**Ion chromatography system with autosampler**

**Who needs it and why**
- Water utilities and public health laboratories measure anions in drinking water, often overnight with nobody present.
- They buy by tender, so each requirement below must be provable. Columns and other consumables are tendered separately and must fit.

**What it is**
- A bench system: autosampler, dual pump, eluent generator and column compartment.
- It runs each sample on two channels at once and makes hydroxide eluent from water.

**Targets**
- Pumping pressure up to 350 bar; flow up to 5 mL/min per channel.
- At least 80 vials loaded, kept below 8 °C in a 25 °C room.
- Vial to injection port in 8 s or less.
- Columns at up to 40 °C in a 22 °C room, within 1 °C along their length.
- A leak in any wet area is caught, detected and stops the pumps.

**Must fit**
- Bench 1,500 × 750 mm against a wall, under a shelf 1,000 mm up. Bottles are changed there.
- At most 125 kg in all, and no delivered unit over 45 kg (two people lift).
- Vials 12 × 32 mm; columns 4 × 250 mm with 50 mm guards; 1/16 inch tube with 10-32 fittings; 2 L eluent bottles; 1 L GL45 wash flask.
- 230 V mains, 500 W.

**Use and service**
- Splashes of dilute acid and alkali.
- Pump seals, columns and consumables are changed from the front, with the units in place.
- IEC 61010-1 applies.

**Business**
- 400 systems a year.
- Factory cost at most €18,000, without consumables.

**Our shop**
- We are a small instrument maker working in sheet metal, machined parts and simple mouldings.
- We can't make parts in PEEK.
- Moulds open in two halves, with one side slide at most.

---

**What the brief loads**

A 1/8 inch piston has 7.92 mm² of face, so 350 bar puts 7.92 × 35 = 277 N on it. The needle meets only a septum and a port seal; I allow 20 N on the way in. The bench sets the layout, and the 45 kg lift sets the size of each unit.

**1. Four units in a row**

One cabinet would weigh about 112 kg, far over the lift limit. Stacking the pump and generator towers saves bench length, but two 402 mm cases with bottles on top reach about 1,195 mm, and the shelf is at 1,000 mm. So the units stand side by side, 1,334 mm long. The gaps of 63 and 64 mm beside the generator take the tubes down the walls to the bench. The bottles stand in a caddy on the pump tower.

**2. Pressure without a pulse damper**

- A syringe pump loses. A 20 min run at 1 mL/min needs 20 mL; with a 100 mm stroke that is 200 mm² and 7,000 N.
- Each channel gets two small pistons in series. Two cams on one shaft add their speeds to a constant flow, and 0.1 mm of the 4.4 mm primary stroke precompresses the liquid. At 350 bar that serves about 50 µL of water, but the chamber and its passages hold over 90 µL, so the flow dips until a cam with more precompression is drawn.
- One turn delivers 7.92 × 4.3 = 34 µL, so 5 mL/min needs 147 rpm. The drive is rated to 290 rpm.
- The return spring adds about 48 N (2.4 N/mm × 20 mm). The cam rises 1.37 mm per radian, so it needs 325 × 1.37 = 0.45 N m. Through the 4:1 belt that is 0.11 N m at a 0.9 N m stepper.
- With both cams loaded, the 12 mm shaft bends under 325 N × 18.5 mm = 6.0 N m, or 35 MPa.
- Cams are case-hardened 16MnCr5 with milled and polished tracks. Stainless crossheads run in POM-lined bushes in a milled aluminium housing.

**3. Pump heads without PEEK**

The heads are turned from PPS-GF40. Pressure on the 6.4 mm seal bore pushes each head off with 32.2 × 35 = 1,130 N, shared by two M4 screws. The heads pass only water, because eluent is made downstream. Wash housings and sample ports hold little liquid pressure and are turned from PPSU. Each wash housing also backs the main seal through a sapphire ring: (32.2 − 7.9) × 35 = 850 N on 34 mm², or 25 MPa.

**4. Reaching 100 cold vials**

A carousel with 16 mm pitch needs two rings for 80 vials in a 300 mm case. It then needs a radial needle axis too, and a cooled plate that turns. A still aluminium tray can rest on a fixed cooled bed, so I move the needle.

- A portal with a second rail in front would stand in the way of the hands that lift the tray out. The arm is therefore a cantilever on two 10 mm rods, riding on two more at the back. It covers 180 × 256 mm.
- X and Y use 42 mm steppers and toothed belts, rated 25 N. Accelerating an estimated 1.9 kg at 2 m/s² takes 4 N plus friction.
- Z is a 2 mm lead screw rated 40 N, against 20 N at the needle and up to about 10 N from the foot's spring. Without power it holds by friction and the motor's detent. A sprung foot presses the vial down with about 6 to 10 N while the needle draws out, so the caps need slit septa that drag less than that.
- The syringe's 16.6 mm² plunger needs 17 N at 10 bar; its drive is rated 100 N.
- Drag chains with radii of 48 and 18 mm carry the leads and the sample tube.

**5. Two temperatures, no compressor**

Thermoelectric modules cool the tray and control both compartment zones. The outer sinks stay outside the foam, and a block carries heat through it. In the column zone the fan draws through the middle of the panel and returns air at its ends, so the air runs along the columns.

**6. Water away from mains**

Wet bays lie in front and supplies at the rear. Moulded pans with drains and five leak sensors catch leaks. The fifth sensor hangs in the liner under the bottles, on a steel strip that stands on the floor and hooks over the rim: about 8 L stand there, and without it a leak at night would go unnoticed. Each top overhangs its rear panel by 8 mm and turns down, so a spill drips clear of the vents. Opening the sampler door breaks the 24 V feed of its motors.

**7. Service from the front**

Pump, generator and column tray slide out 110 mm. Piston holders sit on magnets, so a piston comes out once its head, wash housing and washer are off. Traps, gas strippers and suppressors are screwed from the user's side.

**8. Spending where it shows**

The cost aim rules out moulded cases and servo axes. Cases are folded sheet steel. Both towers share base, sides, top, rear panel, sled and door, and one heat sink serves five places. Injection moulding is kept for fronts, covers, pans and the bottle liner, where one shot replaces many joined pieces.

**Making**

- Folded sheet: laser cut, 1.5 or 2 mm, with pressed-in M3 nuts. Flat panels are used where no flange is needed.
- Fronts: flame-retardant ABS, 3 mm walls, 1° draft, screw bosses along the pull. Only the syringe housing needs a slide.
- Blocks: milled, mostly from aluminium.
- Guide rods: ground shaft, sawn and tapped.
- Foam: die cut, except the moulded cell covers.
- Bought: motors, belts, valves, degassers, columns, supplies, hinges, slides, sensors and fans.

**Assembly**

1. Fit nuts and feet to the tower and compartment bases, then their inner walls and slides.
2. Build each pump drive aside, hang it on its panel, then add pistons, wash housings and heads.
3. Screw the sleds to their slides, then lower the finished panels in.
4. Clamp the thermoelectric stacks on the compartment bulkhead, then add column tray and detectors.
5. Build the needle arm aside, hang it on the sampler bulkhead and lower both onto the deck.
6. Hang the tower and compartment doors while the sides are off, wire and close the rear panels, then fit tops and sides. The sampler's door comes last.
7. Set the units on the bench, connect tubes, add the caddy, hang the leak sensor that is wired to the pump tower in its liner, and add the bottles.

**Check against the brief**

Some changes called for in this text aren't in the model yet: it lacks the cam with more precompression, bought parts rated above 350 bar, the hardened nut for the liner sensor's strip, the leak sensor for the well, the wider well, and the sampler pan's dam and separate condensate drain.

- 350 bar: **missed** for a complete channel. Eluent cartridges rated 210 bar would fall 140 bar short, so I take the 350 bar type. The controller holds the pumps' over-pressure stop no higher than the weakest part's rating, set afresh for each type of column, so that a blocked line can't burst it; the stop is **to be tested**. With these cartridges it leaves no room above the target. The heads are sized for 350 bar, but stress concentrates where passages cross the chamber; strength and creep are **to be tested**. Before release, every bought part from the pump heads to the column must be rated above 350 bar, which may make consumables dearer; which makes and types are has to be worked out.
- 5 mL/min: **met** by drive speed, 147 of 290 rpm.
- 80 vials: **met**, 100.
- Below 8 °C: **to be tested**. I estimate 0.08 W/K from vial to block and 0.005 W/K to air, so (0.08 × 4 + 0.005 × 25) / 0.085 = 5.2 °C.
- 8 s to the port: **to be tested**. At rated speeds, 63/40 + 243/150 + 67/40 = 4.9 s plus ramps.
- Columns at 40 °C: **to be tested**; the zone's heat loss has to be set against its module's output.
- Columns within 1 °C: **to be tested**. The estimate is 18 K × 0.2 / 4.8 = 0.75 K.
- Leaks: **missed** in part. The well under the wash flask catches drips, but nothing detects them, and a slow leak in the sampler can drain away below its sensor's tip. The liner under the bottles has a sensor, with its tip 0.5 mm above the floor. The pressed-in nut of its strip must be of hardened stainless steel, since plain steel is too soft to clinch in stainless sheet. The other bays drain into dammed pans with sensors; the pump stop is **to be tested**. Before release, the well needs a leak sensor too, and must be widened to take it, since the flask leaves only 1.5 mm all round; the lead's way past the needle arm has to be worked out. The sampler's pan needs a dam like the others, with the tray's condensate drained apart; that drain's way through foam, pan and deck has to be worked out too.
- Bench: **met**, 1,334 × 617 mm.
- Shelf: **met**, about 795 mm with bottle lines. The tallest bottle, its lines off, reaches 953 mm as it clears the liner.
- 125 kg: **met** by the mass estimate, 112 kg. 45 kg a unit: **to be tested**; the compartment is estimated at 38 kg.
- Interfaces: **met** in size: 11.6 mm vials in 12 mm pockets, 276 mm columns with nuts on a 405 mm tray, 10-32 ports, 95 mm bottles, a 101 mm flask in a 104 mm well. Which tendered makes fit the clips, holders and caddy has to be worked out, as common round 2 L bottles are 136 mm wide.
- Front service: **met**; heads and columns face the user, and cartridges clear the top once slid out.
- Splashes: **to be tested**; the coat is masked round every screw hole, so that bare metal needs a protection still to be chosen.
- 500 W: **to be tested**; the three thermoelectric modules alone can take 3 × 72 = 216 W.
- IEC 61010-1: **to be tested**.
- €18,000: **not costed**; decision 8 serves it. Parts, and moulds spread over 400 systems a year, must be costed before release.

**Trade-offs I accept**

- The cantilever gives. With 20 N at the needle and 6 N from the foot's spring, at the front vials in mid travel, bending of the rear rods lifts the needle about 3.3 mm and shifts it about 1.3 mm, and the arm's own rods add to both. The vial's 6 mm neck leaves 2.2 mm each side, so this stays open: the arm rods' bending and twist have to be worked out, and the rods thickened if the total shift nears 2.2 mm. Piercing is **to be tested**.
- Steps are counted from home sensors, so a stall shows only at the next homing. The needle could sample the wrong vial meanwhile, so a homing check after each sample has to be added. No axis has a brake.
- The stripper foot passes the tray handle by 2.5 mm.
- The tray block weighs 2.2 kg and cools slowly.

design.py (build123d, millimetres) builds the pieces and their assembly, and ends with product, the parts list, where each made piece names the folder of its shop programs. Its other words: bodies: what moves as one, the first standing still; joins: how the copies of a body hold; joints: a tree, each at 0 in the pose drawn; flexible: thin and springy; stops: copies that meet at the end of a range; couples: gears, screws, belts and cables; followers: pushed along until they touch; springs: their two ends; cables: drawn only; order: each copy with the way it comes from, and how far; show: about six seconds of the product at work; tube: a soft hose that may be pinched shut; in_place: wound, tied or threaded where it sits; carries: the load of its use; yearly: how many are made in a year; spec: the ratings, loads, sizes and flows of such a product; aside: pushed off its place meanwhile; drives: what moves each axis; tools: tool points with their payload; unit: two parts of one bought reducer or screw. Part 1 of 10:

FILE: design.py
"""Ion chromatography system: autosampler, dual pump, eluent generator and column compartment."""

import math
from collections import namedtuple
from functools import cache
from itertools import product as combinations

from build123d import *


LEFT, RIGHT, FRONT, BACK, DOWN, UP = (-1, 0, 0), (1, 0, 0), (0, -1, 0), (0, 1, 0), (0, 0, -1), (0, 0, 1)
ADD, CUT, KEEP = Mode.ADD, Mode.SUBTRACT, Mode.INTERSECT

# The front left corner of each module on the bench; a module's large pieces are drawn from that corner
SAMPLER, PUMP, GENERATOR, OVEN = Pos(-668, 12, 0), Pos(-346, -12, 0), Pos(-63, 0, 0), Pos(221, 10, 0)

SHEET, PLATE = 1.5, 2  # the two sheet gauges; the inside bend radius is one thickness
WALL, DRAFT = 3, 1  # mouldings
INSIDE_R, SHUT_OFF = WALL / 2, 3  # the radius where two walls of a moulding meet, and the lean of faces on which a mould shuts
M3, M4, M3_CLEAR, M4_CLEAR = 3, 4, 3.4, 4.5  # tapped holes are drawn at the major diameter
CLINCH_D = 4.2  # the hole of a self-clinching M3 nut; every thread in sheet is such a nut
PRESS, BOND = 0.03, 0.1  # interference of a pin in a reamed hole; play of a seat for retaining compound
BELT_TAKE_UP = 3  # a belt's motor slides so far in its slots
BOSS_D, BOSS_PILOT, BOSS_DRAFT = 6.4, 2.45, 0.55  # for 2.9 mm thread-forming screws


# ---------------------------------------------------------------- places and features

def seat(x, y, z, way=UP, turn=0):
    """A place whose z axis points the given way."""
    return Plane((x, y, z), BACK if way[0] else RIGHT, way).location * Rot(0, 0, turn)


def seats(xs, ys, zs, way=UP):
    """A pattern of seats; each coordinate is one value or several."""
    return [seat(*point, way) for point in combinations(*(v if isinstance(v, (tuple, list)) else [v] for v in (xs, ys, zs)))]


def square(pitch, z=0, way=UP):
    """Four seats on a square about the z axis."""
    return seats((-pitch / 2, pitch / 2), (-pitch / 2, pitch / 2), z, way)


def row(first, pitch, count):
    return [first + pitch * k for k in range(count)]


def on(places, patterns):
    """A pattern repeated on one or several places."""
    return [a * b for a in (places if isinstance(places, (tuple, list)) else [places]) for b in patterns]


def sunk(places, depth):
    """The same seats, further in along their own axes."""
    return on(places, [Pos(0, 0, -depth)])


def behind(places, depth):
    """The seats of the nuts of screws that pass through so much sheet."""
    return on(places, [seat(0, 0, -depth, DOWN)])


def polar(radius, angle):
    return radius * math.cos(math.radians(angle)), radius * math.sin(math.radians(angle))


def path(points, closed=False):
    """The edges of a line through points; a point may be ((u, v), radius) to round that corner."""
    corners = [(Vector(*p[0]), p[1]) if isinstance(p[0], tuple) else (Vector(*p), 0) for p in points]
    spans = []
    for k, (here, radius) in enumerate(corners):
        if not radius:
            spans.append([here])
            continue
        back, ahead = ((corners[i % len(corners)][0] - here).normalized() for i in (k - 1, k + 1))
        half = math.radians(back.get_angle(ahead)) / 2
        middle = here + (back + ahead).normalized() * (radius / math.sin(half) - radius)
        spans.append([here + back * radius / math.tan(half), middle, here + ahead * radius / math.tan(half)])
    edges = []
    for k, span in enumerate(spans):
        if len(span) == 3:
            edges.append(Edge.make_three_point_arc(*span))
        if (closed or k + 1 < len(spans)) and (span[-1] - (goal := spans[(k + 1) % len(spans)][0])).length > 1e-6:
            edges.append(Edge.make_line(span[-1], goal))
    return Wire(edges)


def outline(points):
    return Face(path(points, closed=True))


def rectangle(u0, u1, v0, v1, radius=0):
    return [(corner, radius) for corner in ((u0, v0), (u1, v0), (u1, v1), (u0, v1))]


def across(axis, at):
    """The sketch plane across an axis: (y, z) across x, (x, z) across y, (x, y) across z."""
    return {"x": Plane.YZ.offset(at), "y": Plane.XZ.offset(-at), "z": Plane.XY.offset(at)}[axis]


def prism(axis, shape, start, end, mode=ADD):
    """An outline or face extruded along an axis."""
    face = across(axis, start) * (shape if isinstance(shape, Face) else outline(shape))
    extrude(face, end - start, dir={"x": RIGHT, "y": BACK, "z": UP}[axis], mode=mode)


def drafted(axis, shape, wide, narrow, mode=ADD, draft=DRAFT):
    """The same with draft: the outline has its size at wide and leans in toward narrow."""
    face = shape if isinstance(shape, Face) else outline(shape)
    body = Solid.extrude_taper(face if face.normal_at().Z > 0 else -face, (0, 0, abs(narrow - wide)), draft)
    add(across(axis, wide) * (body if (narrow > wide) != (axis == "y") else body.mirror(Plane.XY)), mode=mode)


def block(x0, x1, y0, y1, z0, z1, mode=ADD):
    prism("z", rectangle(x0, x1, y0, y1), z0, z1, mode)


def rod(places, d, z0, z1, mode=ADD):
    """A cylinder on each seat, from z0 to z1 along the seat's axis."""
    with Locations(*on(places, [Pos(0, 0, (z0 + z1) / 2)])):
        Cylinder(d / 2, abs(z1 - z0), mode=mode)


def drill(places, d, depth=PLATE, start=0):
    """A hole into each seat, beginning start below it."""
    rod(places, d, -start, -start - depth, CUT)


def blind(places, d, depth, start=0):
    """A blind hole that ends in the drill's point."""
    turned([(0, -start), (d, -start), (d, -start - depth), (0, -start - depth - 0.3 * d)], places, CUT)


def turned(profile, places=Pos(), mode=ADD):
    """A profile of (diameter, z) revolved about the axis of each seat."""
    points = [((p[0][0] / 2, p[0][1]), p[1]) if isinstance(p[0], tuple) else (p[0] / 2, p[1]) for p in profile]
    body = Solid.revolve(Plane.XZ * outline(points), 360, Axis.Z)
    add([body.moved(place) for place in on(places, [Pos()])], mode=mode)


def on_cone(d, hole, depth):
    """The point of a profile that lies on the coned floor of a blind hole."""
    return d, -depth - 0.3 * (hole - d)


def lead_in(places, d, size=0.5):
    """A chamfer at the mouth of a bore."""
    turned([(0, 0), (d + 2 * size, 0), (d - 2, -size - 1), (0, -size - 1)], places, CUT)


def hexagon(across_flats, z0, z1, mode=ADD):
    prism("z", [polar(across_flats / math.sqrt(3), a) for a in row(0, 60, 6)], z0, z1, mode)


def fold(axis, line, start, end, t=SHEET):
    """Sheet folded along a line of square corners and extruded along an axis; the metal lies left of the line."""
    points = [Vector(*p) for p in line]
    lefts = [Vector(0, 0, 1).cross((b - a).normalized()) for a, b in zip(points, points[1:])]
    near, far = [line[0]], [tuple(points[0] + lefts[0] * t)[:2]]
    for corner, before, after in zip(points[1:], lefts, lefts[1:]):
        outside = before.cross(after).Z > 0
        near.append((tuple(corner)[:2], 2 * t if outside else t))
        far.append((tuple(corner + (before + after) * t)[:2], t if outside else 2 * t))
    prism(axis, near + [line[-1], tuple(points[-1] + lefts[-1] * t)[:2]] + far[::-1], start, end)


def slots(places, length, width, depth=PLATE):
    """Round-ended slots along each seat's x axis."""
    face = outline(rectangle(-length / 2, length / 2, -width / 2, width / 2, width / 2))
    extrude([face.moved(place) for place in on(places, [Pos()])], -depth, mode=CUT)


def windows(places, length, width, depth=PLATE, radius=1):
    face = outline(rectangle(-length / 2, length / 2, -width / 2, width / 2, radius))
    extrude([face.moved(place) for place in on(places, [Pos()])], -depth, mode=CUT)


def edged_windows(places, size):
    """Openings for rubber edgings; size is the clear length, width and corner radius."""
    windows(places, size[0] + 2, size[1] + 2, radius=size[2] + 1)


def motor_slots(place, size, t, turn=0):
    """The pilot and the screws of a motor, in slots that tension its belt."""
    _, pitch, thread, pilot = STEPPERS[size]
    for spots, d in ((square(pitch, t), {M3: M3_CLEAR, M4: M4_CLEAR}[thread]), ([Pos(0, 0, t)], pilot + 0.4)):
        slots(on(place * Rot(0, 0, turn), spots), d + BELT_TAKE_UP, d, t)


def bosses(places, height=45):
    """Takes hollow screw bosses out of a moulding's room; each rises from the wall to its seat."""
    taper = 2 * height * math.tan(math.radians(BOSS_DRAFT))
    turned([(BOSS_PILOT, 0), (BOSS_D, 0), (BOSS_D + taper, -height), (BOSS_PILOT - taper, -height)], places, CUT)


def shell(skin, room):
    with BuildPart() as moulding:
        add(skin)
        add(room, mode=CUT)
    return moulding.part


def spun(profile):
    """A piece that is one profile of (diameter, z) revolved about z."""
    with BuildPart() as piece:
        turned(profile)
    return piece.part


def sleeve(bore, d, length):
    return spun([(bore, 0), (d, 0), (d, length), (bore, length)])


# ---------------------------------------------------------------- standard parts and bought units

STANDOFF_D, STANDOFF_H = 4.2, 10
PORT_D, PORT_PITCH, PORT_DEPTH, TUBE_D = 4.83, 0.794, 6, 1.6  # 10-32 UNF coned port for 1/16 inch tube: the thread,
FERRULE_D, FERRULE_ANGLE, TUBE_POCKET_D, PORT_FLOOR, PORT_BORE = 3.6, 40, 1.65, 9.8, 1  # the seat of the ferrule, the pocket in which the tube stops, and the passage
FEED_D, FLAT_PORT_D, FLAT_PORT_PITCH, FLAT_PORT_DEPTH = 3.2, 6.35, 0.907, 6  # 1/4-28 UNF flat-bottom port for 1/8 inch tube
STEPPERS = {11: (28, 23, 2.5, 22), 17: (42, 31, 3, 22), 23: (56, 47.14, 4, 38.1)}  # NEMA size: side, hole pitch, thread, pilot
PULLEY_D, BIG_PULLEY_D, BELT_T, BELT_W, BELT_OUT = 12.2, 50.4, 1.2, 6, 14.5  # GT2, 20 and 80 teeth; the belt runs BELT_OUT from the motor's face
IDLER_OUT, CLAMP_OUT, CLAMP_H, LEAD_D, LEAD, NUT_D = 12.5, 7.5, 12, 5, 2, 10
ON_SHAFT, IDLER_SCREW = Pos(0, 0, BELT_OUT), Pos(0, 0, 18)
FAN, FAN_PITCH, FAN_T = 80, 71.5, 25
SUPPLY, SUPPLY_HOLES = (115, 215, 30), seats((-25, 25), (-75, 75), 0, DOWN)
SLIDE_L, SLIDE_H, SLIDE_TRAVEL = 280, 12, 110
SLIDE_LOW_HOLES, SLIDE_HIGH_HOLES = seats(0, (30, 250), 0, DOWN), seats(0, (40, 220), SLIDE_H)
PELTIER, PELTIER_T = 40, 4
INLET_HOLES, USB_HOLES = seats((-20, 20), 0, 3), seats((-14, 14), 0, 2)
TERMINAL_X, TERMINAL_Y, TERMINAL_Z, STRIP_DEPTH = {"L": 48, "N": 34, "PE": 20, "24 V": -14}, 7 - SUPPLY[1] / 2, 18, 16
INLET_BODY, INLET_TABS = (27, 47, 26), {"L": (-8, 8), "N": (8, 8), "PE": (0, -14)}


def make_button_screw(d, length):
    with BuildPart() as screw:  # ISO 7380
        turned([(0, -length), (0.77 * d, -length), (d, 0.12 * d - length), (d, 0), (1.9 * d, 0), (1.9 * d, 0.12 * d), (1.5 * d, 0.38 * d), (0.85 * d, 0.55 * d), (0, 0.55 * d)])
        hexagon(0.64 * d, 0.2 * d, d, CUT)
    return screw.part


def make_cap_screw(d, length):
    with BuildPart() as screw:  # ISO 4762
        head = {2.5: 4.5, 3: 5.5, 4: 7}[d]
        turned([(0, -length), (0.77 * d, -length), (d, 0.12 * d - length), (d, 0), (head, 0), (head, 0.9 * d), (0.9 * head, d), (0, d)])
        hexagon(0.78 * d, 0.45 * d, d, CUT)
    return screw.part


def make_tapping_screw(length):
    with BuildPart() as screw:
        turned([(0, -length), (0.6, -length), (2.9, 2.3 - length), (2.9, 0), (5.5, 0), (5.5, 1.4), (3.6, 2.4), (0, 2.4)])
        block(-1.4, 1.4, -0.3, 0.3, 1.2, 3, CUT)
        block(-0.3, 0.3, -1.4, 1.4, 1.2, 3, CUT)
    return screw.part


def make_set_screw(d, length):
    with BuildPart() as screw:  # ISO 4026
        turned([(0, -length), (0.77 * d, -length), (d, 0.12 * d - length), (d, 0), (0, 0)])
        hexagon(d / 2, -0.39 * length, 0, CUT)
    return screw.part


def make_dowel(d, length):
    return spun([(0, 0), (0.8 * d, 0), (d, 0.1 * d), (d, length - 0.1 * d), (0.8 * d, length), (0, length)])


def make_foot(d, height):
    return spun([(0, -height), (0.84 * d, -height), (d, 0), (0, 0)])


def make_o_ring(bore, cord):
    with BuildPart() as ring:
        Torus((bore + cord) / 2, cord / 2)
    return ring.part


def stepper_holes(size, z=0):
    return square(STEPPERS[size][1], z)


def make_stepper(size, length, shaft):
    side, _, thread, pilot = STEPPERS[size]
    with BuildPart() as stator:
        block(-side / 2, side / 2, -side / 2, side / 2, -length, 0)
        chamfer(stator.edges().filter_by(Axis.Z), side / 14)
        rod(Pos(), pilot, 0, 1.6)
        rod(Pos(), 0.55 * side + 0.2, 5.9 - length, -5.9, CUT)
        rod(Pos(), shaft + 0.06, 2 - length, 2, CUT)
        drill(stepper_holes(size), thread, 5.5)
    return stator.part


def make_rotor(size, length, shaft, reach, flat=True):
    with BuildPart() as rotor:
        rod(Pos(), shaft, 2.5 - length, reach)
        rod(Pos(), 0.55 * STEPPERS[size][0], 6 - length, -6)
        if flat:
            block(shaft / 2 - 0.5, shaft, -shaft, shaft, 3, reach, CUT)
    return rotor.part


NUT_FLANGE = 3
NUT_SCREWS = seats((-8, 8), 0, -NUT_FLANGE, DOWN)


def make_lead_nut():
    with BuildPart() as nut:
        prism("z", rectangle(-11.5, 11.5, -6, 6, 6), -NUT_FLANGE, 0)
        rod(Pos(), NUT_D - 0.06, 0, 12)
        rod(Pos(), LEAD_D + 0.1, -NUT_FLANGE, 12, CUT)
        drill(NUT_SCREWS, M3_CLEAR, NUT_FLANGE)
    return nut.part


def make_clinch_nut():
    return spun([(M3, -0.9), (CLINCH_D, -0.9), (CLINCH_D, 0), (6.3, 0), (6.3, 1.5), (M3, 1.5)])


def make_nut(d, across_flats, height, collar=0):
    with BuildPart() as nut:
        hexagon(across_flats, 0, height)
        if collar:
            turned([(0, height), (0.95 * across_flats, height), (0.8 * across_flats, height + collar), (0, height + collar)])
        rod(Pos(), d, 0, height + collar, CUT)
    return nut.part


def make_edging(length, width, radius, t=PLATE, collar=1):
    """A rubber edging for a window in sheet; z = 0 is the face of the sheet."""
    with BuildPart() as edging:
        for grow, z0, z1, mode in ((2.5, 0, collar, ADD), (1, -t, 0, ADD), (1.6, -t - 1, -t, ADD), (0, -t - 1, collar, CUT)):
            prism("z", rectangle(-length / 2 - grow, length / 2 + grow, -width / 2 - grow, width / 2 + grow, radius + grow), z0, z1, mode)
    return edging.part


def pulley_screw(bore, length):
    """Where a pulley's set screw stands when its tip is on the shaft's flat."""
    return seat(bore / 2 - 0.5 + length, 0, -8, RIGHT)


def make_pulley(d, bore, hub, thread):
    """z = 0 is the middle of the belt."""
    with BuildPart() as pulley:
        turned([(bore, -11.5), (hub, -11.5), (hub, -4.5), (d + 3.8, -4.5), (d + 3.8, -3.5), (d, -3.5), (d, 3.5), (d + 3.8, 3.5), (d + 3.8, 4.5), (bore, 4.5)])
        rod(seat(0, 0, -8, RIGHT), thread, 0, hub, CUT)
    return pulley.part


def make_idler_sleeve():
    return spun([(3.2, 0), (8, 0), (8, 7.9), (6, 7.9), (6, 17.1), (8, 17.1), (8, 18), (3.2, 18)])


def make_idler():
    return spun([(6.06, 8), (16, 8), (16, 9), (PULLEY_D, 9), (PULLEY_D, 16), (16, 16), (16, 17), (6.06, 17)])


def make_belt(d1, d2, span):
    """Round two pulleys, the first at the origin and the second along x."""
    angle = math.degrees(math.acos((d1 - d2) / 2 / span))
    with BuildPart() as belt:
        for grow, mode in ((BELT_T, ADD), (0, CUT)):
            (ax, ay), (bx, by) = polar(d1 / 2 + grow, angle), polar(d2 / 2 + grow, angle)
            prism("z", Face(Wire([Edge.make_three_point_arc((ax, ay), (-d1 / 2 - grow, 0), (ax, -ay)), Edge.make_line((ax, -ay), (span + bx, -by)),
                                  Edge.make_three_point_arc((span + bx, -by), (span + d2 / 2 + grow, 0), (span + bx, by)), Edge.make_line((span + bx, by), (ax, ay))])),
                  -BELT_W / 2, BELT_W / 2, mode)
    return belt.part


CLAMP_SCREWS = seats((-5.5, 5.5), 0, CLAMP_H)


def make_belt_clamp():
    """Its screws stand on the belt's middle line; the toothed slot grips the run on +y."""
    with BuildPart() as clamp:
        block(-10, 10, -4.3, 9.7, 0, CLAMP_H)
        block(-11, 11, PULLEY_D / 2, PULLEY_D / 2 + BELT_T, CLAMP_OUT - BELT_W / 2, CLAMP_H, CUT)
        drill(CLAMP_SCREWS, M3_CLEAR, CLAMP_H)
    return clamp.part


SENSOR_T = 4
SENSOR_SCREW, SENSOR_BACK_SCREW, SENSOR_EYE = Pos(-3, 0, SENSOR_T), seat(-3, 0, 0, DOWN), Pos(4, 0, 6)


def make_home_sensor():
    """Its eye looks along z."""
    with BuildPart() as sensor:
        block(-7, 7, -4, 4, 0, SENSOR_T)
        block(2, 6, -3, 3, SENSOR_T, 6)
        drill(SENSOR_SCREW, M3_CLEAR, SENSOR_T)
    return sensor.part


def make_fan():
    with BuildPart() as fan:
        prism("z", rectangle(-FAN / 2, FAN / 2, -FAN / 2, FAN / 2, 4), 0, FAN_T)
        rod(Pos(), 76, 0, FAN_T, CUT)
        rod(Pos(), 32, 0, FAN_T - 2)
        block(-39, 39, -2, 2, 0, 2.5)
        block(-2, 2, -39, 39, 0, 2.5)
        with Locations(*[Rot(0, 0, a) * Pos(25, 0, 13) * Rot(40, 0, 0) for a in row(0, 360 / 7, 7)]):
            Box(22, 20, 1.2)
        drill(square(FAN_PITCH, FAN_T), 4.3, FAN_T)
    return fan.part


def make_supply():
    w, length, t = SUPPLY
    with BuildPart() as supply:
        block(-w / 2, w / 2, -length / 2, length / 2, 0, t)
        block(-w / 2 + 2, w / 2 - 2, -length / 2, STRIP_DEPTH - length / 2, TERMINAL_Z, t, CUT)  # terminal strip
        drill(SUPPLY_HOLES, M3, 6)
    return supply.part


def make_terminal_cover():
    """Clips over a supply's terminal strip after wiring; only the insulated leads pass its slots"""
    half, end, top = SUPPLY[0] / 2 - 2, -SUPPLY[1] / 2, SUPPLY[2]
    with BuildPart() as cover:
        block(-half, half, end, end + STRIP_DEPTH, TERMINAL_Z, top)
        block(SHEET - half, half - SHEET, end + SHEET, end + STRIP_DEPTH, TERMINAL_Z, top - SHEET, CUT)
        for name, beside, width in (("L", (0, 6), 3), ("N", (0, 6), 3), ("PE", (0,), 3), ("24 V", (0, 20), 5)):
            slots([seat(TERMINAL_X[name] - x, TERMINAL_Y + 8, top, UP, 90) for x in beside], 16 + width, width)
    return cover.part


def make_inlet_boot():
    """Stretches over the back of a mains inlet and its tabs"""
    (w, h, depth), grip = INLET_BODY, 0.8
    with BuildPart() as boot:
        prism("z", rectangle(-w / 2 - SHEET, w / 2 + SHEET, -h / 2 - SHEET, h / 2 + SHEET, SHEET), -depth - 4, -10)
        block(grip - w / 2, w / 2 - grip, grip - h / 2, h / 2 - grip, -depth - 4 + SHEET, -10, CUT)
        drill([seat(*tab, -depth - 4, DOWN) for tab in INLET_TABS.values()], 4)
    return boot.part


def make_inlet():
    """IEC 60320 C14 with fuse drawer and rocker switch; z = 0 is the panel's outer face."""
    with BuildPart() as inlet:
        prism("z", rectangle(-25, 25, -29, 29, 5), 0, 3)
        block(-INLET_BODY[0] / 2, INLET_BODY[0] / 2, -INLET_BODY[1] / 2, INLET_BODY[1] / 2, -INLET_BODY[2], 0)
        prism("z", [(-12, -21), (12, -21), (12, -10), (7, -5), (-7, -5), (-12, -10)], -12, 3, CUT)
        block(-9, 9, 8, 20, 3, 6)
        drill(INLET_HOLES, M3_CLEAR, 3)
    return inlet.part


def make_usb_socket():
    with BuildPart() as socket:  # USB type B
        prism("z", rectangle(-19, 19, -9, 9, 4), 0, 2)
        block(-7.5, 7.5, -7, 7, -22, 0)
        block(-4.2, 4.2, -3.9, 3.9, -8, 2, CUT)
        drill(USB_HOLES, M3_CLEAR)
    return socket.part


LUG_T, LOCK_WASHER_T, EARTH_STUD_D = 0.8, 0.6, 5


def make_earth_lug():
    with BuildPart() as lug:
        rod(Pos(), 10, 0, LUG_T)
        block(-2, 2, 0, 9, 0, LUG_T)
        block(-2, 2, 6, 14, 0, 3.5)
        rod(Pos(), EARTH_STUD_D + 0.3, 0, 1, CUT)
    return lug.part


def make_earth_stud():
    """Its head is pressed flush into the sheet, and is not drawn"""
    return spun([(0, 0), (EARTH_STUD_D, 0), (EARTH_STUD_D, -7.5), (EARTH_STUD_D - 1, -8), (0, -8)])


def make_grommet(t):
    """z = 0 is the face of the sheet."""
    return spun([(5.6, -t - 1.5), (8, -t - 1.5), (9.2, -t), (8, -t), (8, 0), (11, 0), ((11, 1.5), 1), (5.6, 1.5)])


ELBOW_D, ELBOW_BORE, ELBOW_SPOUT = 16, 11.3, seat(0, -22, -5, FRONT)


def make_drain_elbow():
    """Pushed into a base from below, with its funnel under a pan's spigot; z = 0 is the underside of the base"""
    with BuildPart() as elbow:
        turned([(0, -9), (20, -9), (20, 0), (ELBOW_D, 0), (ELBOW_D, PLATE), (ELBOW_D + 1.2, PLATE), (ELBOW_D - 1, 9), (0, 9)])
        rod(ELBOW_SPOUT, 7.6, -16, 0)
        turned([(0, -7.5), (10, -7.5), (10, PLATE), (ELBOW_BORE, PLATE), (ELBOW_BORE, 9), (0, 9)], mode=CUT)
        drill(ELBOW_SPOUT, 4.8, 22)
    return elbow.part


def make_end_filter():
    return spun([(0, 0), (12, 0), (12, 20), (7, 22), (7, 28), (3.3, 28), (3.3, 20), (0, 20)])


def make_slide_channel():
    with BuildPart() as channel:
        prism("y", [(-18, 0), (18, 0), (18, 10.5), (12.1, 10.5), (12.1, 8.1), (15.1, 8.1), (15.1, 4.5), (-15.1, 4.5), (-15.1, 8.1), (-12.1, 8.1), (-12.1, 10.5), (-18, 10.5)], 0, SLIDE_L)
        block(5, 9, 140, 146, 4, 7)
        drill(SLIDE_LOW_HOLES, M3, 4.5)
    return channel.part


def make_slide_runner():
    with BuildPart() as runner:
        prism("y", [(-15, 4.6), (15, 4.6), (15, 8), (12, 8), (12, SLIDE_H), (-12, SLIDE_H), (-12, 8), (-15, 8)], 0, SLIDE_L)
        block(4.5, 9.5, 140, 146 + SLIDE_TRAVEL, 4, 7.5, CUT)
        drill(SLIDE_HIGH_HOLES, M3, 6)
    return runner.part


def sector(r0, r1, a0, a1):
    arcs = [Edge.make_three_point_arc(polar(r, a), polar(r, (a0 + a1) / 2), polar(r, b)) for r, a, b in ((r1, a0, a1), (r0, a1, a0))]
    return Face(Wire([arcs[0], Edge.make_line(polar(r1, a1), polar(r0, a1)), arcs[1], Edge.make_line(polar(r0, a0), polar(r1, a0))]))


def spoke(angle, z0, z1, mode=ADD):
    prism("z", Rot(0, 0, angle) * outline(rectangle(0, 42, -2, 2)), z0, z1, mode)


def make_hinge_leaf():
    """The fixed half of a concealed gooseneck hinge; the wall lies on -x, the door on -y."""
    with BuildPart() as leaf:
        block(-HINGE_FACE, -0.5, 5, 76, -11, 11)
        rod(Pos(), 16, -11, 11)
        block(4, 9, -9, 9, -11, 11, CUT)
        block(-9, -HINGE_FACE, -9, 9, -11, 11, CUT)
        rod(Pos(), 7.6, -6.1, 6.1, CUT)
        prism("z", sector(1, 12, 165, 165 + HINGE_SWING), -6.1, 6.1, CUT)
        spoke(165, -6.1, 6.1, CUT)
        spoke(165 + HINGE_SWING, -6.1, 6.1, CUT)
        rod(Pos(), 4, -7, 7)
        drill(HINGE_WALL_SCREWS, M3_CLEAR, 5)
    return leaf.part


def make_hinge_arm():
    with BuildPart() as arm:
        rod(Pos(), 7.4, -6, 6)
        spoke(165, -6, 6)
        prism("z", sector(40, 43, 162, 231), -6, 6)
        block(-77, -27, -HINGE_PAD, 3 - HINGE_PAD, -6, 6)
        rod(Pos(), 4.06, -6, 6, CUT)
        drill(HINGE_DOOR_SCREWS, 3.2, 3)
    return arm.part


def make_flap_leaf():
    """The fixed half of a torque hinge; the wall lies on +x, the door on -y."""
    with BuildPart() as leaf:
        for z in (-9, 4.1):
            rod(Pos(), 6, z, z + 4.9)
            prism("z", [(-7, 3), (-2, -1), (2, 0), (1, 5), (-3, 8), (-3, 14), (FLAP_FACE, 22), (FLAP_FACE, 26), (-7, 17)], z, z + 4.9)
        block(FLAP_FACE - 5, FLAP_FACE, 22, 50, -9, 9)
        prism("z", [polar(4, 130), polar(8.5, 130), (-7, 3), (-3.6, 3)], -5, 5)  # stops the swing at both ends
        rod(Pos(), 3, -5, 5)
        drill(FLAP_WALL_HOLES, M3, 5)
    return leaf.part


def make_flap_arm():
    with BuildPart() as arm:
        rod(Pos(), 6, -4, 4)
        block(-52, -1, 0, 3, -4, 4)
        prism("z", sector(2, 6, 15, 130 - FLAP_SWING), -4, 4)
        rod(Pos(), 3.06, -4, 4, CUT)
        drill(FLAP_DOOR_SCREWS, 3.2, 3)
    return arm.part


def make_peltier():
    with BuildPart() as module:
        block(-PELTIER / 2, PELTIER / 2, -PELTIER / 2, PELTIER / 2, 0, PELTIER_T)
    return module.part


def on_ferrule(d):
    """The point of a profile that lies on the ferrule's seat; z = 0 is the mouth of the port."""
    return d, on_cone(FERRULE_D, PORT_D, PORT_DEPTH)[1] - (FERRULE_D - d) / 2 / math.tan(math.radians(FERRULE_ANGLE / 2))


def ferrule_seats(places):
    turned([(0, -PORT_DEPTH), (FERRULE_D, -PORT_DEPTH), on_ferrule(FERRULE_D), on_ferrule(TUBE_POCKET_D), (TUBE_POCKET_D, -PORT_FLOOR), (0, -PORT_FLOOR)], places, CUT)


def coned_ports(places):
    blind(places, PORT_D, PORT_DEPTH)
    ferrule_seats(places)


FERRULE = [on_ferrule(2), on_ferrule(FERRULE_D), (FERRULE_D, -4.6), (PORT_D, -4)]


def make_fitting():
    """A finger-tight nut and ferrule; z = 0 is the mouth of its port."""
    with BuildPart() as fitting:
        turned([(0, FERRULE[0][1]), *FERRULE, (PORT_D, 2), (0, 2)])
        hexagon(7, 2, 9)
        rod(Pos(), TUBE_D + 0.1, -PORT_FLOOR, 9, CUT)
    return fitting.part


BARB_L = 11


def make_barb():
    """A hose barb for a coned port; z = 0 is the port's mouth."""
    with BuildPart() as barb:
        turned([(0, FERRULE[0][1]), *FERRULE, (PORT_D, 1), (2.4, 1), (2.4, 8), (3.1, 8), (2.2, BARB_L), (0, BARB_L)])
        hexagon(7, 1, 4)
        rod(Pos(), PORT_BORE, -PORT_FLOOR, BARB_L, CUT)
    return barb.part


def nuts(places, d=7, height=8, tube=TUBE_D):
    """The tube nuts that come with a bought unit."""
    rod(places, d, 0, height)
    rod(places, tube + 0.2, 1, height, CUT)


def make_feed_fitting():
    """A flangeless nut and ferrule for 1/8 inch tube, which seals on the floor of its port; z = 0 is the port's mouth."""
    with BuildPart() as fitting:
        turned([(0, -FLAT_PORT_DEPTH), (5.2, -FLAT_PORT_DEPTH), (5.2, -4.5), (FLAT_PORT_D, -4), (FLAT_PORT_D, 2), (0, 2)])
        hexagon(8, 2, 9)
        rod(Pos(), FEED_D + 0.1, -FLAT_PORT_DEPTH, 9, CUT)
    return fitting.part


def make_thumb_screw(length):
    """DIN 464 M3; the knurl is not drawn."""
    return spun([(0, -length), (0.77 * M3, -length), (M3, 0.12 * M3 - length), (M3, 0), (6, 0), (6, 5), (12, 5), (12, 7.5), (0, 7.5)])


CLIP_OUT = 14
IN_CLIP, LEAK_SCREW, LEAK_TIP = seat(0, 0, CLIP_OUT, RIGHT), Pos(0, 6, 2), 19


def make_clip(d):
    """A spring clip for a round body whose axis lies along x, CLIP_OUT above the panel."""
    with BuildPart() as clip:
        rod(seat(0, 0, CLIP_OUT, RIGHT), d + 2.2, -5, 5)
        rod(Pos(), 8.4, 0, CLIP_OUT - 2)
        rod(seat(0, 0, CLIP_OUT, RIGHT), d, -5, 5, CUT)
        block(-5, 5, -0.46 * d, 0.46 * d, CLIP_OUT, CLIP_OUT + d, CUT)
        rod(Pos(), 6.2, 2, CLIP_OUT, CUT)
        rod(Pos(), M3_CLEAR, 0, 2, CUT)
    return clip.part


def make_leak_sensor():
    with BuildPart() as sensor:
        block(-7, 7, -12, 12, 0, 2)
        block(-6, 6, -12, -2, 2, 22)
        turned([(0, 0), (6, 0), (6, LEAK_TIP - 14), (0, LEAK_TIP - 12)], seat(0, -12, 15, FRONT))
        drill(LEAK_SCREW, M3_CLEAR)
    return sensor.part


def make_bottle(d, height, shoulder, corner, neck, wall):
    """A round bottle whose threaded neck is 22 long."""
    top = height - 22
    outside = [(0, 0), ((d, 0), 8), ((d, top - shoulder), corner), ((neck - 4, top - 6), 3), (neck - 4, top), (neck, top + 2), (neck, height)]
    inside = [(neck - 8, height), ((neck - 8, top - 6 - wall / 2), 3), ((d - 2 * wall, top - shoulder - wall), corner - wall), ((d - 2 * wall, wall), 8 - wall), (0, wall)]
    return spun(outside + inside)


def make_cap(neck, d, height, ports=0):
    """A ribbed screw cap; z = 0 is the bottle's lip."""
    with BuildPart() as cap:
        turned([(neck, 4 - height), (d, 4 - height), ((d, 4), 2), (0, 4), (0, 0), (neck, 0)])
        rod([Rot(0, 0, a) * Pos(d / 2 + 0.3, 0, 0) for a in row(7.5, 15, 24)], 2.4, 8 - height, 4, CUT)
        if ports:
            spots = seats((-10, 10)[:ports], 0, 4)
            rod(spots, 8, 0, 11)
            rod(spots, 3.4, -4, 11, CUT)
    return cap.part


# ---------------------------------------------------------------- bowed doors of towers and compartment

TOWER_W, TOWER_D, OVEN_W, OVEN_D = 220, 560, 445, 572
FOOT_H, CASE_H = 10, 402
BOW_R, BOW_Z, DOOR_DEPTH = 950, 160, 20  # the doors are foremost at BOW_Z; their rims follow the bow
WAIST_Z, OVEN_SEAM_Z, SEAM = 171, 289, 2
STRIP_H, TOWER_STRIP, OVEN_STRIP, STRIP_TILT = 30, 170, 316, 22
STRIP_Y, STRIP_Z, OVERLAY_T = 29.5, 400, 2
BADGE_W, BADGE_H, BADGE_Z, BADGE_T, MEDAL_D = 46, 56, 356, 1, 30
GRIP_W, GRIP_H, GRIP_OUT = 24, 162, 15  # tower grip
BAR_W, BAR_OUT, UPPER_BAR, LOWER_BAR = 104, 12, (188, 206), (133, 154)  # compartment grips
TOWER_SCOOP, OVEN_SCOOP = (10, 50, 196), (14, 100, 503)  # depth, radius across, radius upright

# Concealed hinges: the pivot lies just outside the wall that carries it
HINGE_IN, HINGE_Y, HINGE_PAD, HINGE_FACE, HINGE_SWING = 6, 64, 34, 5.5, 90
TOWER_PIVOT, OVEN_PIVOT = (TOWER_W - HINGE_IN, HINGE_Y), (HINGE_Y, CASE_H - HINGE_IN)
TOWER_HINGES = seats(*TOWER_PIVOT, (70, 295))
OVEN_HINGES = [Plane((x, *OVEN_PIVOT), UP, LEFT).location for x in (35, OVEN_W - 35)]
HINGE_DOOR_SCREWS = seats((-48, -72), 3 - HINGE_PAD, 0, BACK)
HINGE_WALL_SCREWS = seats(5 - HINGE_FACE, (26, 68), 0, RIGHT)
TOWER_HINGE_NUTS, CEILING_NUTS = (behind(on(hinges, HINGE_WALL_SCREWS), 5 + SHEET) for hinges in (TOWER_HINGES, OVEN_HINGES))
# Torque hinges of the lower compartment door and the sampler door
FLAP_FACE, FLAP_SWING, FLAP_PIVOT = 11, 85, (17, 23)
FLAP_HINGES = [Plane((x, *FLAP_PIVOT), DOWN, RIGHT).location for x in (50, OVEN_W - 50)]
FLAP_DOOR_SCREWS = seats((-25, -47), 3, 0, BACK)
FLAP_WALL_HOLES = seats(FLAP_FACE, (30, 44), 0, RIGHT)

LINER_Y, LINER_STEP_Y, LINER_X = 18, 30, (40, 140, OVEN_W - 140, OVEN_W - 40)
TOP_PANEL_SCREWS = seats(LINER_X, LINER_STEP_Y + PLATE, 305, BACK) + seats((62, *LINER_X[1:3], OVEN_W - 62), LINER_STEP_Y + PLATE, 337, BACK)
MIDDLE_PANEL_SCREWS = seats(LINER_X, LINER_Y + PLATE, 255, BACK) + seats(LINER_X[::3], LINER_Y + PLATE, 200, BACK)
LOWER_PANEL_SCREWS = seats(LINER_X[::3], LINER_Y + SHEET, (87, 140), BACK)


def bow_y(z):
    return BOW_R - math.sqrt(BOW_R**2 - (z - BOW_Z) ** 2)


def bow(back=0, inset=0, mode=KEEP):
    """All that lies behind the doors' face, set back or set in."""
    prism("x", Pos(BOW_R + back, BOW_Z) * sector(100, BOW_R - inset, 110, 250), -100, OVEN_W + 100, mode)


def door_parting(folds_down=False):
    """All that lies behind a door's rim; a door that folds down has its lower corners cut away."""
    with BuildPart() as behind:
        bow(DOOR_DEPTH, mode=ADD)
        if folds_down:
            prism("x", [(17, FOOT_H), (43, FOOT_H + 26), (60, -60), (17, -60)], -90, OVEN_W + 90)
    return behind.part


def on_bow(x, z, depth=0):
    """A seat on the doors' face, square to it."""
    return seat(x, bow_y(z), z, FRONT) * Rot(-math.degrees(math.asin((z - BOW_Z) / BOW_R)), 0, 0) * Pos(0, 0, -depth)


def bowed_face(panel):
    return panel.faces().filter_by(GeomType.CYLINDER).sort_by(SortBy.AREA)[-1]


def panel_blank(width, z0, z1, inset=0):
    """A door panel, solid to behind its rim."""
    rim = max(bow_y(z0), bow_y(z1)) + DOOR_DEPTH + 1
    with BuildPart() as blank:
        drafted("y", rectangle(inset, width - inset, z0 + inset, z1 - inset, 4.5 - inset / 2), rim + 8 * bool(inset), -3)
        bow(inset=inset)
        if not inset:
            fillet(bowed_face(blank).edges(), 2)
    return blank.part


def scoop(x, sizes, inset=0):
    """The hollow of a finger scoop: a patch of a torus."""
    depth, radius, upright = sizes
    return Solid.make_torus(upright - radius, radius + inset, Plane((x, depth - upright, WAIST_Z), FRONT, RIGHT))


def oval(x, z, width, height, y0, y1, mode=ADD):
    """An elliptical plug along y that has its size at y0 and leans in toward y1."""
    lean = abs(y1 - y0) * math.tan(math.radians(DRAFT * 1.3))
    loft([Face(Wire(Edge.make_ellipse(width / 2 - k, height / 2 - k, Plane((x, y, z), RIGHT, FRONT)))) for y, k in ((y0, 0), (y1, lean))], ruled=True, mode=mode)


def top_strip(width):
    """The seat of the status strip that leans back on the top edge of a door."""
    return seat(width / 2, STRIP_Y, STRIP_Z, FRONT) * Rot(-STRIP_TILT, 0, 0)


WAIST_STRIP = seat(OVEN_W / 2, -1, WAIST_Z, FRONT)


def strip_pod(place, length):
    """The oval cup, open to the front, that holds a status strip."""
    x, y, z = place.position
    with BuildPart() as pod:
        oval(x, z, length + 1, STRIP_H + 1, y + 30, y - 10)
        split(bisect_by=Plane(place), keep=Keep.BOTTOM)
    return pod.part


def strip_pocket(place, length):
    """The hollow of the cup; its tips are blunt, so that its floor can be rounded into its walls."""
    x, y, z = place.position
    half = length / 2 - 4.5
    with BuildPart() as pocket:
        oval(x, z, length - 5, STRIP_H - 5, y - 10, y + 30)
        drafted("y", rectangle(x - half, x + half, z - STRIP_H, z + STRIP_H), y - 10, y + 30, KEEP)
        bow(DOOR_DEPTH - WALL, mode=CUT)
        fillet(pocket.faces().filter_by(GeomType.CYLINDER).edges().filter_by(lambda edge: edge.length > STRIP_H), INSIDE_R)
    return pocket.part


def strip_room(room, place, length):
    """In a door's room: the wall round the strip's cup, the radius of that wall and the rim, and the hole for the lead, whose core pin butts on the cup's floor."""
    x, y, z = place.position
    oval(x, z, length, STRIP_H, y - 10, y + 40, CUT)
    fillet(bowed_face(room).edges(), INSIDE_R)
    with BuildPart(mode=Mode.PRIVATE) as pin:
        rod(seat(x + STATUS_JACK[0], y, z - 6, BACK), 6, 9, 40)
        bow(DOOR_DEPTH - WALL)
    add(pin.part)


def shield(grow=0):
    half, top = BADGE_W / 2 + grow, BADGE_H / 2 + grow
    return Face(Wire([Edge.make_line((-half, top), (half, top)), Edge.make_three_point_arc((half, top), (0.86 * half, 0), (9 + grow, 5 - top)),
                      Edge.make_three_point_arc((9 + grow, 5 - top), (0, -top), (-9 - grow, 5 - top)),
                      Edge.make_three_point_arc((-9 - grow, 5 - top), (-0.86 * half, 0), (-half, top))]))


def badge_seat(width):
    return on_bow(width / 2, BADGE_Z, 0.7)


MEDAL_SEAT = on_bow(TOWER_W / 2, WAIST_Z, 0.7)


def tower_grip(inset=0):
    """The bowed blister at the left edge of a tower door."""
    radius = (GRIP_H / 2) ** 2 / (2 * (GRIP_OUT + 3.5)) + GRIP_OUT / 2
    with BuildPart() as grip:
        drafted("y", rectangle(2.5 + inset, GRIP_W + 1 - inset, WAIST_Z - 100, WAIST_Z + 100), 15 + 4 * bool(inset), -GRIP_OUT - 1, draft=2)
        rod(seat(0, radius - GRIP_OUT, WAIST_Z, RIGHT), 2 * (radius - inset), -10, 40, KEEP)
        if inset:
            fillet(grip.faces().filter_by(GeomType.CYLINDER).edges().sort_by(SortBy.LENGTH)[-2:], INSIDE_R)
    return grip.part


def tower_scoop(inset=0):
    with BuildPart() as hollow:
        add(scoop(12, TOWER_SCOOP, inset))
        block(14, 60, -20, 20, 60, 280, KEEP)
    return hollow.part


@cache
def tower_door_skin():
    with BuildPart() as skin:
        add(panel_blank(TOWER_W, FOOT_H, CASE_H))
        add(tower_scoop(), mode=CUT)
        prism("x", [(-1, WAIST_Z - 1), (0.7, WAIST_Z - 0.3), (0.7, WAIST_Z + 0.3), (-1, WAIST_Z + 1)], GRIP_W + 6, TOWER_W, CUT)  # waist line
        add(tower_grip())
        add(strip_pod(top_strip(TOWER_W), TOWER_STRIP))
        add(strip_pocket(top_strip(TOWER_W), TOWER_STRIP), mode=CUT)
        extrude(badge_seat(TOWER_W) * shield(0.3), 1.2, dir=Plane(badge_seat(TOWER_W)).z_dir, mode=CUT)
        rod(MEDAL_SEAT * Pos(0, 0, -0.1), MEDAL_D + 0.6, 0, 2, CUT)
        add(door_parting(), mode=CUT)
        rod(on(TOWER_HINGES, HINGE_DOOR_SCREWS), BOSS_D + 2, -12, 0)  # stock for the hinge bosses, which stand out past the rim
    return skin.part


@cache
def tower_door_room():
    with BuildPart() as room:
        add(panel_blank(TOWER_W, FOOT_H, CASE_H, WALL))
        strip_room(room, top_strip(TOWER_W), TOWER_STRIP)
        add(tower_scoop(WALL), mode=CUT)
        add(tower_grip(WALL))
        bosses(sunk(on(TOWER_HINGES, HINGE_DOOR_SCREWS), 3))
    return room.part


def make_tower_door():
    return shell(tower_door_skin(), tower_door_room())


def oven_bar(span, inset=0):
    """A grip across the compartment's scoop, bowed from side to side."""
    radius = (BAR_W / 2) ** 2 / (2 * BAR_OUT) + BAR_OUT / 2
    with BuildPart() as bar:
        drafted("y", rectangle(OVEN_W / 2 - 56 + inset, OVEN_W / 2 + 56 - inset, span[0] + inset, span[1] - inset), 19 + 3 * bool(inset), -BAR_OUT - 1, draft=2)
        rod(seat(OVEN_W / 2, radius - BAR_OUT, 0, UP, 90), 2 * (radius - inset), 0, CASE_H, KEEP)
        if inset:
            fillet(bar.faces().filter_by(GeomType.CYLINDER).edges().sort_by(SortBy.LENGTH)[-2:], INSIDE_R)
    return bar.part


def round_grip_root(skin, z):
    """Where a grip's edge at z rises from the scoop."""
    fillet(skin.edges().sort_by_distance((OVEN_W / 2, OVEN_SCOOP[0], z))[0], INSIDE_R)


def oven_scoop(z0, z1, inset=0):
    with BuildPart() as hollow:
        add(scoop(OVEN_W / 2, OVEN_SCOOP, inset))
        block(0, OVEN_W, -20, 20, z0, z1, KEEP)
    return hollow.part


@cache
def top_panel_skin():
    with BuildPart() as skin:
        add(panel_blank(OVEN_W, OVEN_SEAM_Z + 0.2, CASE_H))
        add(strip_pod(top_strip(OVEN_W), OVEN_STRIP))
        add(strip_pocket(top_strip(OVEN_W), OVEN_STRIP), mode=CUT)
        extrude(badge_seat(OVEN_W) * shield(0.3), 1.2, dir=Plane(badge_seat(OVEN_W)).z_dir, mode=CUT)
        add(door_parting(), mode=CUT)
    return skin.part


@cache
def top_panel_room():
    with BuildPart() as room:
        add(panel_blank(OVEN_W, OVEN_SEAM_Z + 0.2, CASE_H, WALL))
        strip_room(room, top_strip(OVEN_W), OVEN_STRIP)
        bosses(sunk(on(OVEN_HINGES, HINGE_DOOR_SCREWS), 3) + sunk(TOP_PANEL_SCREWS, PLATE))
    return room.part


def make_top_panel():
    return shell(top_panel_skin(), top_panel_room())


@cache
def middle_panel_skin():
    with BuildPart() as skin:
        add(panel_blank(OVEN_W, WAIST_Z + SEAM / 2, OVEN_SEAM_Z - 0.2))
        add(oven_scoop(sum(UPPER_BAR) / 2, OVEN_SEAM_Z), mode=CUT)
        add(oven_bar(UPPER_BAR))
        round_grip_root(skin, UPPER_BAR[1])
        oval(OVEN_W / 2, WAIST_Z, OVEN_STRIP + 4, STRIP_H + 4, -14, 30, CUT)  # room for the lower door's strip
        add(door_parting(), mode=CUT)
    return skin.part


@cache
def middle_panel_room():
    with BuildPart() as room:
        add(panel_blank(OVEN_W, WAIST_Z + SEAM / 2, OVEN_SEAM_Z - 0.2, WALL))
        fillet(bowed_face(room).edges(), INSIDE_R)
        oval(OVEN_W / 2, WAIST_Z, OVEN_STRIP + 10, STRIP_H + 10, -14, 45, CUT)
        fillet(bowed_face(room).edges().sort_by_distance(WAIST_STRIP.position)[0], INSIDE_R)
        add(oven_scoop(sum(UPPER_BAR) / 2, OVEN_SEAM_Z, WALL), mode=CUT)
        add(oven_bar(UPPER_BAR, WALL))
        bosses(sunk(MIDDLE_PANEL_SCREWS, PLATE))
    return room.part


def make_middle_panel():
    return shell(middle_panel_skin(), middle_panel_room())


@cache
def lower_door_skin():
    with BuildPart() as skin:
        add(panel_blank(OVEN_W, FOOT_H, WAIST_Z - SEAM / 2))
        add(oven_scoop(FOOT_H, sum(LOWER_BAR) / 2), mode=CUT)
        add(oven_bar(LOWER_BAR))
        round_grip_root(skin, LOWER_BAR[0])
        add(strip_pod(WAIST_STRIP, OVEN_STRIP))
        add(strip_pocket(WAIST_STRIP, OVEN_STRIP), mode=CUT)
        add(door_parting(folds_down=True), mode=CUT)
    return skin.part


@cache
def lower_door_room():
    with BuildPart() as room:
        add(panel_blank(OVEN_W, FOOT_H, WAIST_Z - SEAM / 2, WALL))
        strip_room(room, WAIST_STRIP, OVEN_STRIP)
        add(oven_scoop(FOOT_H, sum(LOWER_BAR) / 2, WALL), mode=CUT)
        add(oven_bar(LOWER_BAR, WALL))
        bosses(sunk(on(FLAP_HINGES, FLAP_DOOR_SCREWS), 3) + sunk(LOWER_PANEL_SCREWS, SHEET))
    return room.part


def make_lower_door():
    return shell(lower_door_skin(), lower_door_room())


def make_upper_liner():
    """Ties the two panels of the compartment's upper door together"""
    with BuildPart() as liner:
        fold("x", [(LINER_STEP_Y, 345), (LINER_STEP_Y, 270), (LINER_Y, 270), (LINER_Y, 192)], 20, OVEN_W - 20, PLATE)
        for hinge in OVEN_HINGES:
            prism("y", rectangle(hinge.position.X - 19, hinge.position.X + 19, 313, 360, 3), LINER_STEP_Y, LINER_STEP_Y + PLATE, CUT)
        drill(TOP_PANEL_SCREWS + MIDDLE_PANEL_SCREWS, M3_CLEAR)
    return liner.part


def make_lower_liner():
    with BuildPart() as liner:
        prism("y", rectangle(20, OVEN_W - 20, 79, 152, 4), LINER_Y, LINER_Y + SHEET)
        drill(LOWER_PANEL_SCREWS, M3_CLEAR)
    return liner.part


DOOR_FOAM = (330, 52, 10)


def make_pad(length, width, thickness):
    """A cut of closed-cell insulation"""
    with BuildPart() as pad:
        prism("z", rectangle(-length / 2, length / 2, -width / 2, width / 2, 3), 0, thickness)
    return pad.part


def make_lower_door_pad():
    """Lines the whole of the column zone's door"""
    y0, y1 = LINER_Y + SHEET, LINER_Y + SHEET + DOOR_FOAM[2]
    with BuildPart() as pad:
        prism("y", rectangle(15, OVEN_W - 15, 46, 162, 3), y0, y1)
        for hinge in FLAP_HINGES:
            prism("y", rectangle(hinge.position.X - 5, hinge.position.X + 5, 40, 77, 2), y0, y1, CUT)
        rod(LOWER_PANEL_SCREWS, 7, 0, DOOR_FOAM[2], CUT)
    return pad.part


def make_badge():
    with BuildPart() as badge:
        prism("z", shield(), 0, BADGE_T)
    return badge.part


def make_medal():
    with BuildPart() as medal:
        rod(Pos(), MEDAL_D, 0, BADGE_T)
    return medal.part


# Status strip: overlay, key mat and board are bonded into one sandwich
STATUS_KEYS, STATUS_LAMPS = row(-32, 20, 5), row(-44, 20, 5)
STATUS_KEY_D, STATUS_MAT_T, BOARD_T = 6, 3.5, 1.6
KEY_WEB, KEY_SKIRT, PLUNGER_L = 0.4, 1, 1.2  # each key hangs in a thin web; its plunger ends 0.25 above the switch
STATUS_BOARD, STATUS_JACK = (110, 13), (38, 0)


def make_overlay(length):
    with BuildPart() as overlay:
        with BuildSketch():
            Ellipse(length / 2 - 1, STRIP_H / 2)
        extrude(amount=OVERLAY_T)
        drill(seats(STATUS_KEYS, 0, OVERLAY_T), STATUS_KEY_D + 0.6)
        drill(seats(STATUS_LAMPS, 0, OVERLAY_T), 3)
    return overlay.part

def status_mat_skin():
    with BuildPart() as skin:
        prism("z", rectangle(-STATUS_BOARD[0] / 2, STATUS_BOARD[0] / 2, -STATUS_BOARD[1] / 2, STATUS_BOARD[1] / 2, 3), -STATUS_MAT_T, 0)
        turned([(0, -1), (STATUS_KEY_D, -1), ((STATUS_KEY_D, OVERLAY_T + 1), 1), (0, OVERLAY_T + 1)], seats(STATUS_KEYS, 0, 0))
    return skin.part


def status_mat_room():
    with BuildPart() as room:
        rod(seats(STATUS_KEYS, 0, 0), STATUS_KEY_D + 2 * KEY_SKIRT + 0.4, -5, -KEY_WEB)
        rod(seats(STATUS_KEYS, 0, 0), 3, -PLUNGER_L, 0, CUT)
        rod(seats(STATUS_LAMPS, 0, 0), 4, -5, 1)
    return room.part


def make_status_mat():
    return shell(status_mat_skin(), status_mat_room())
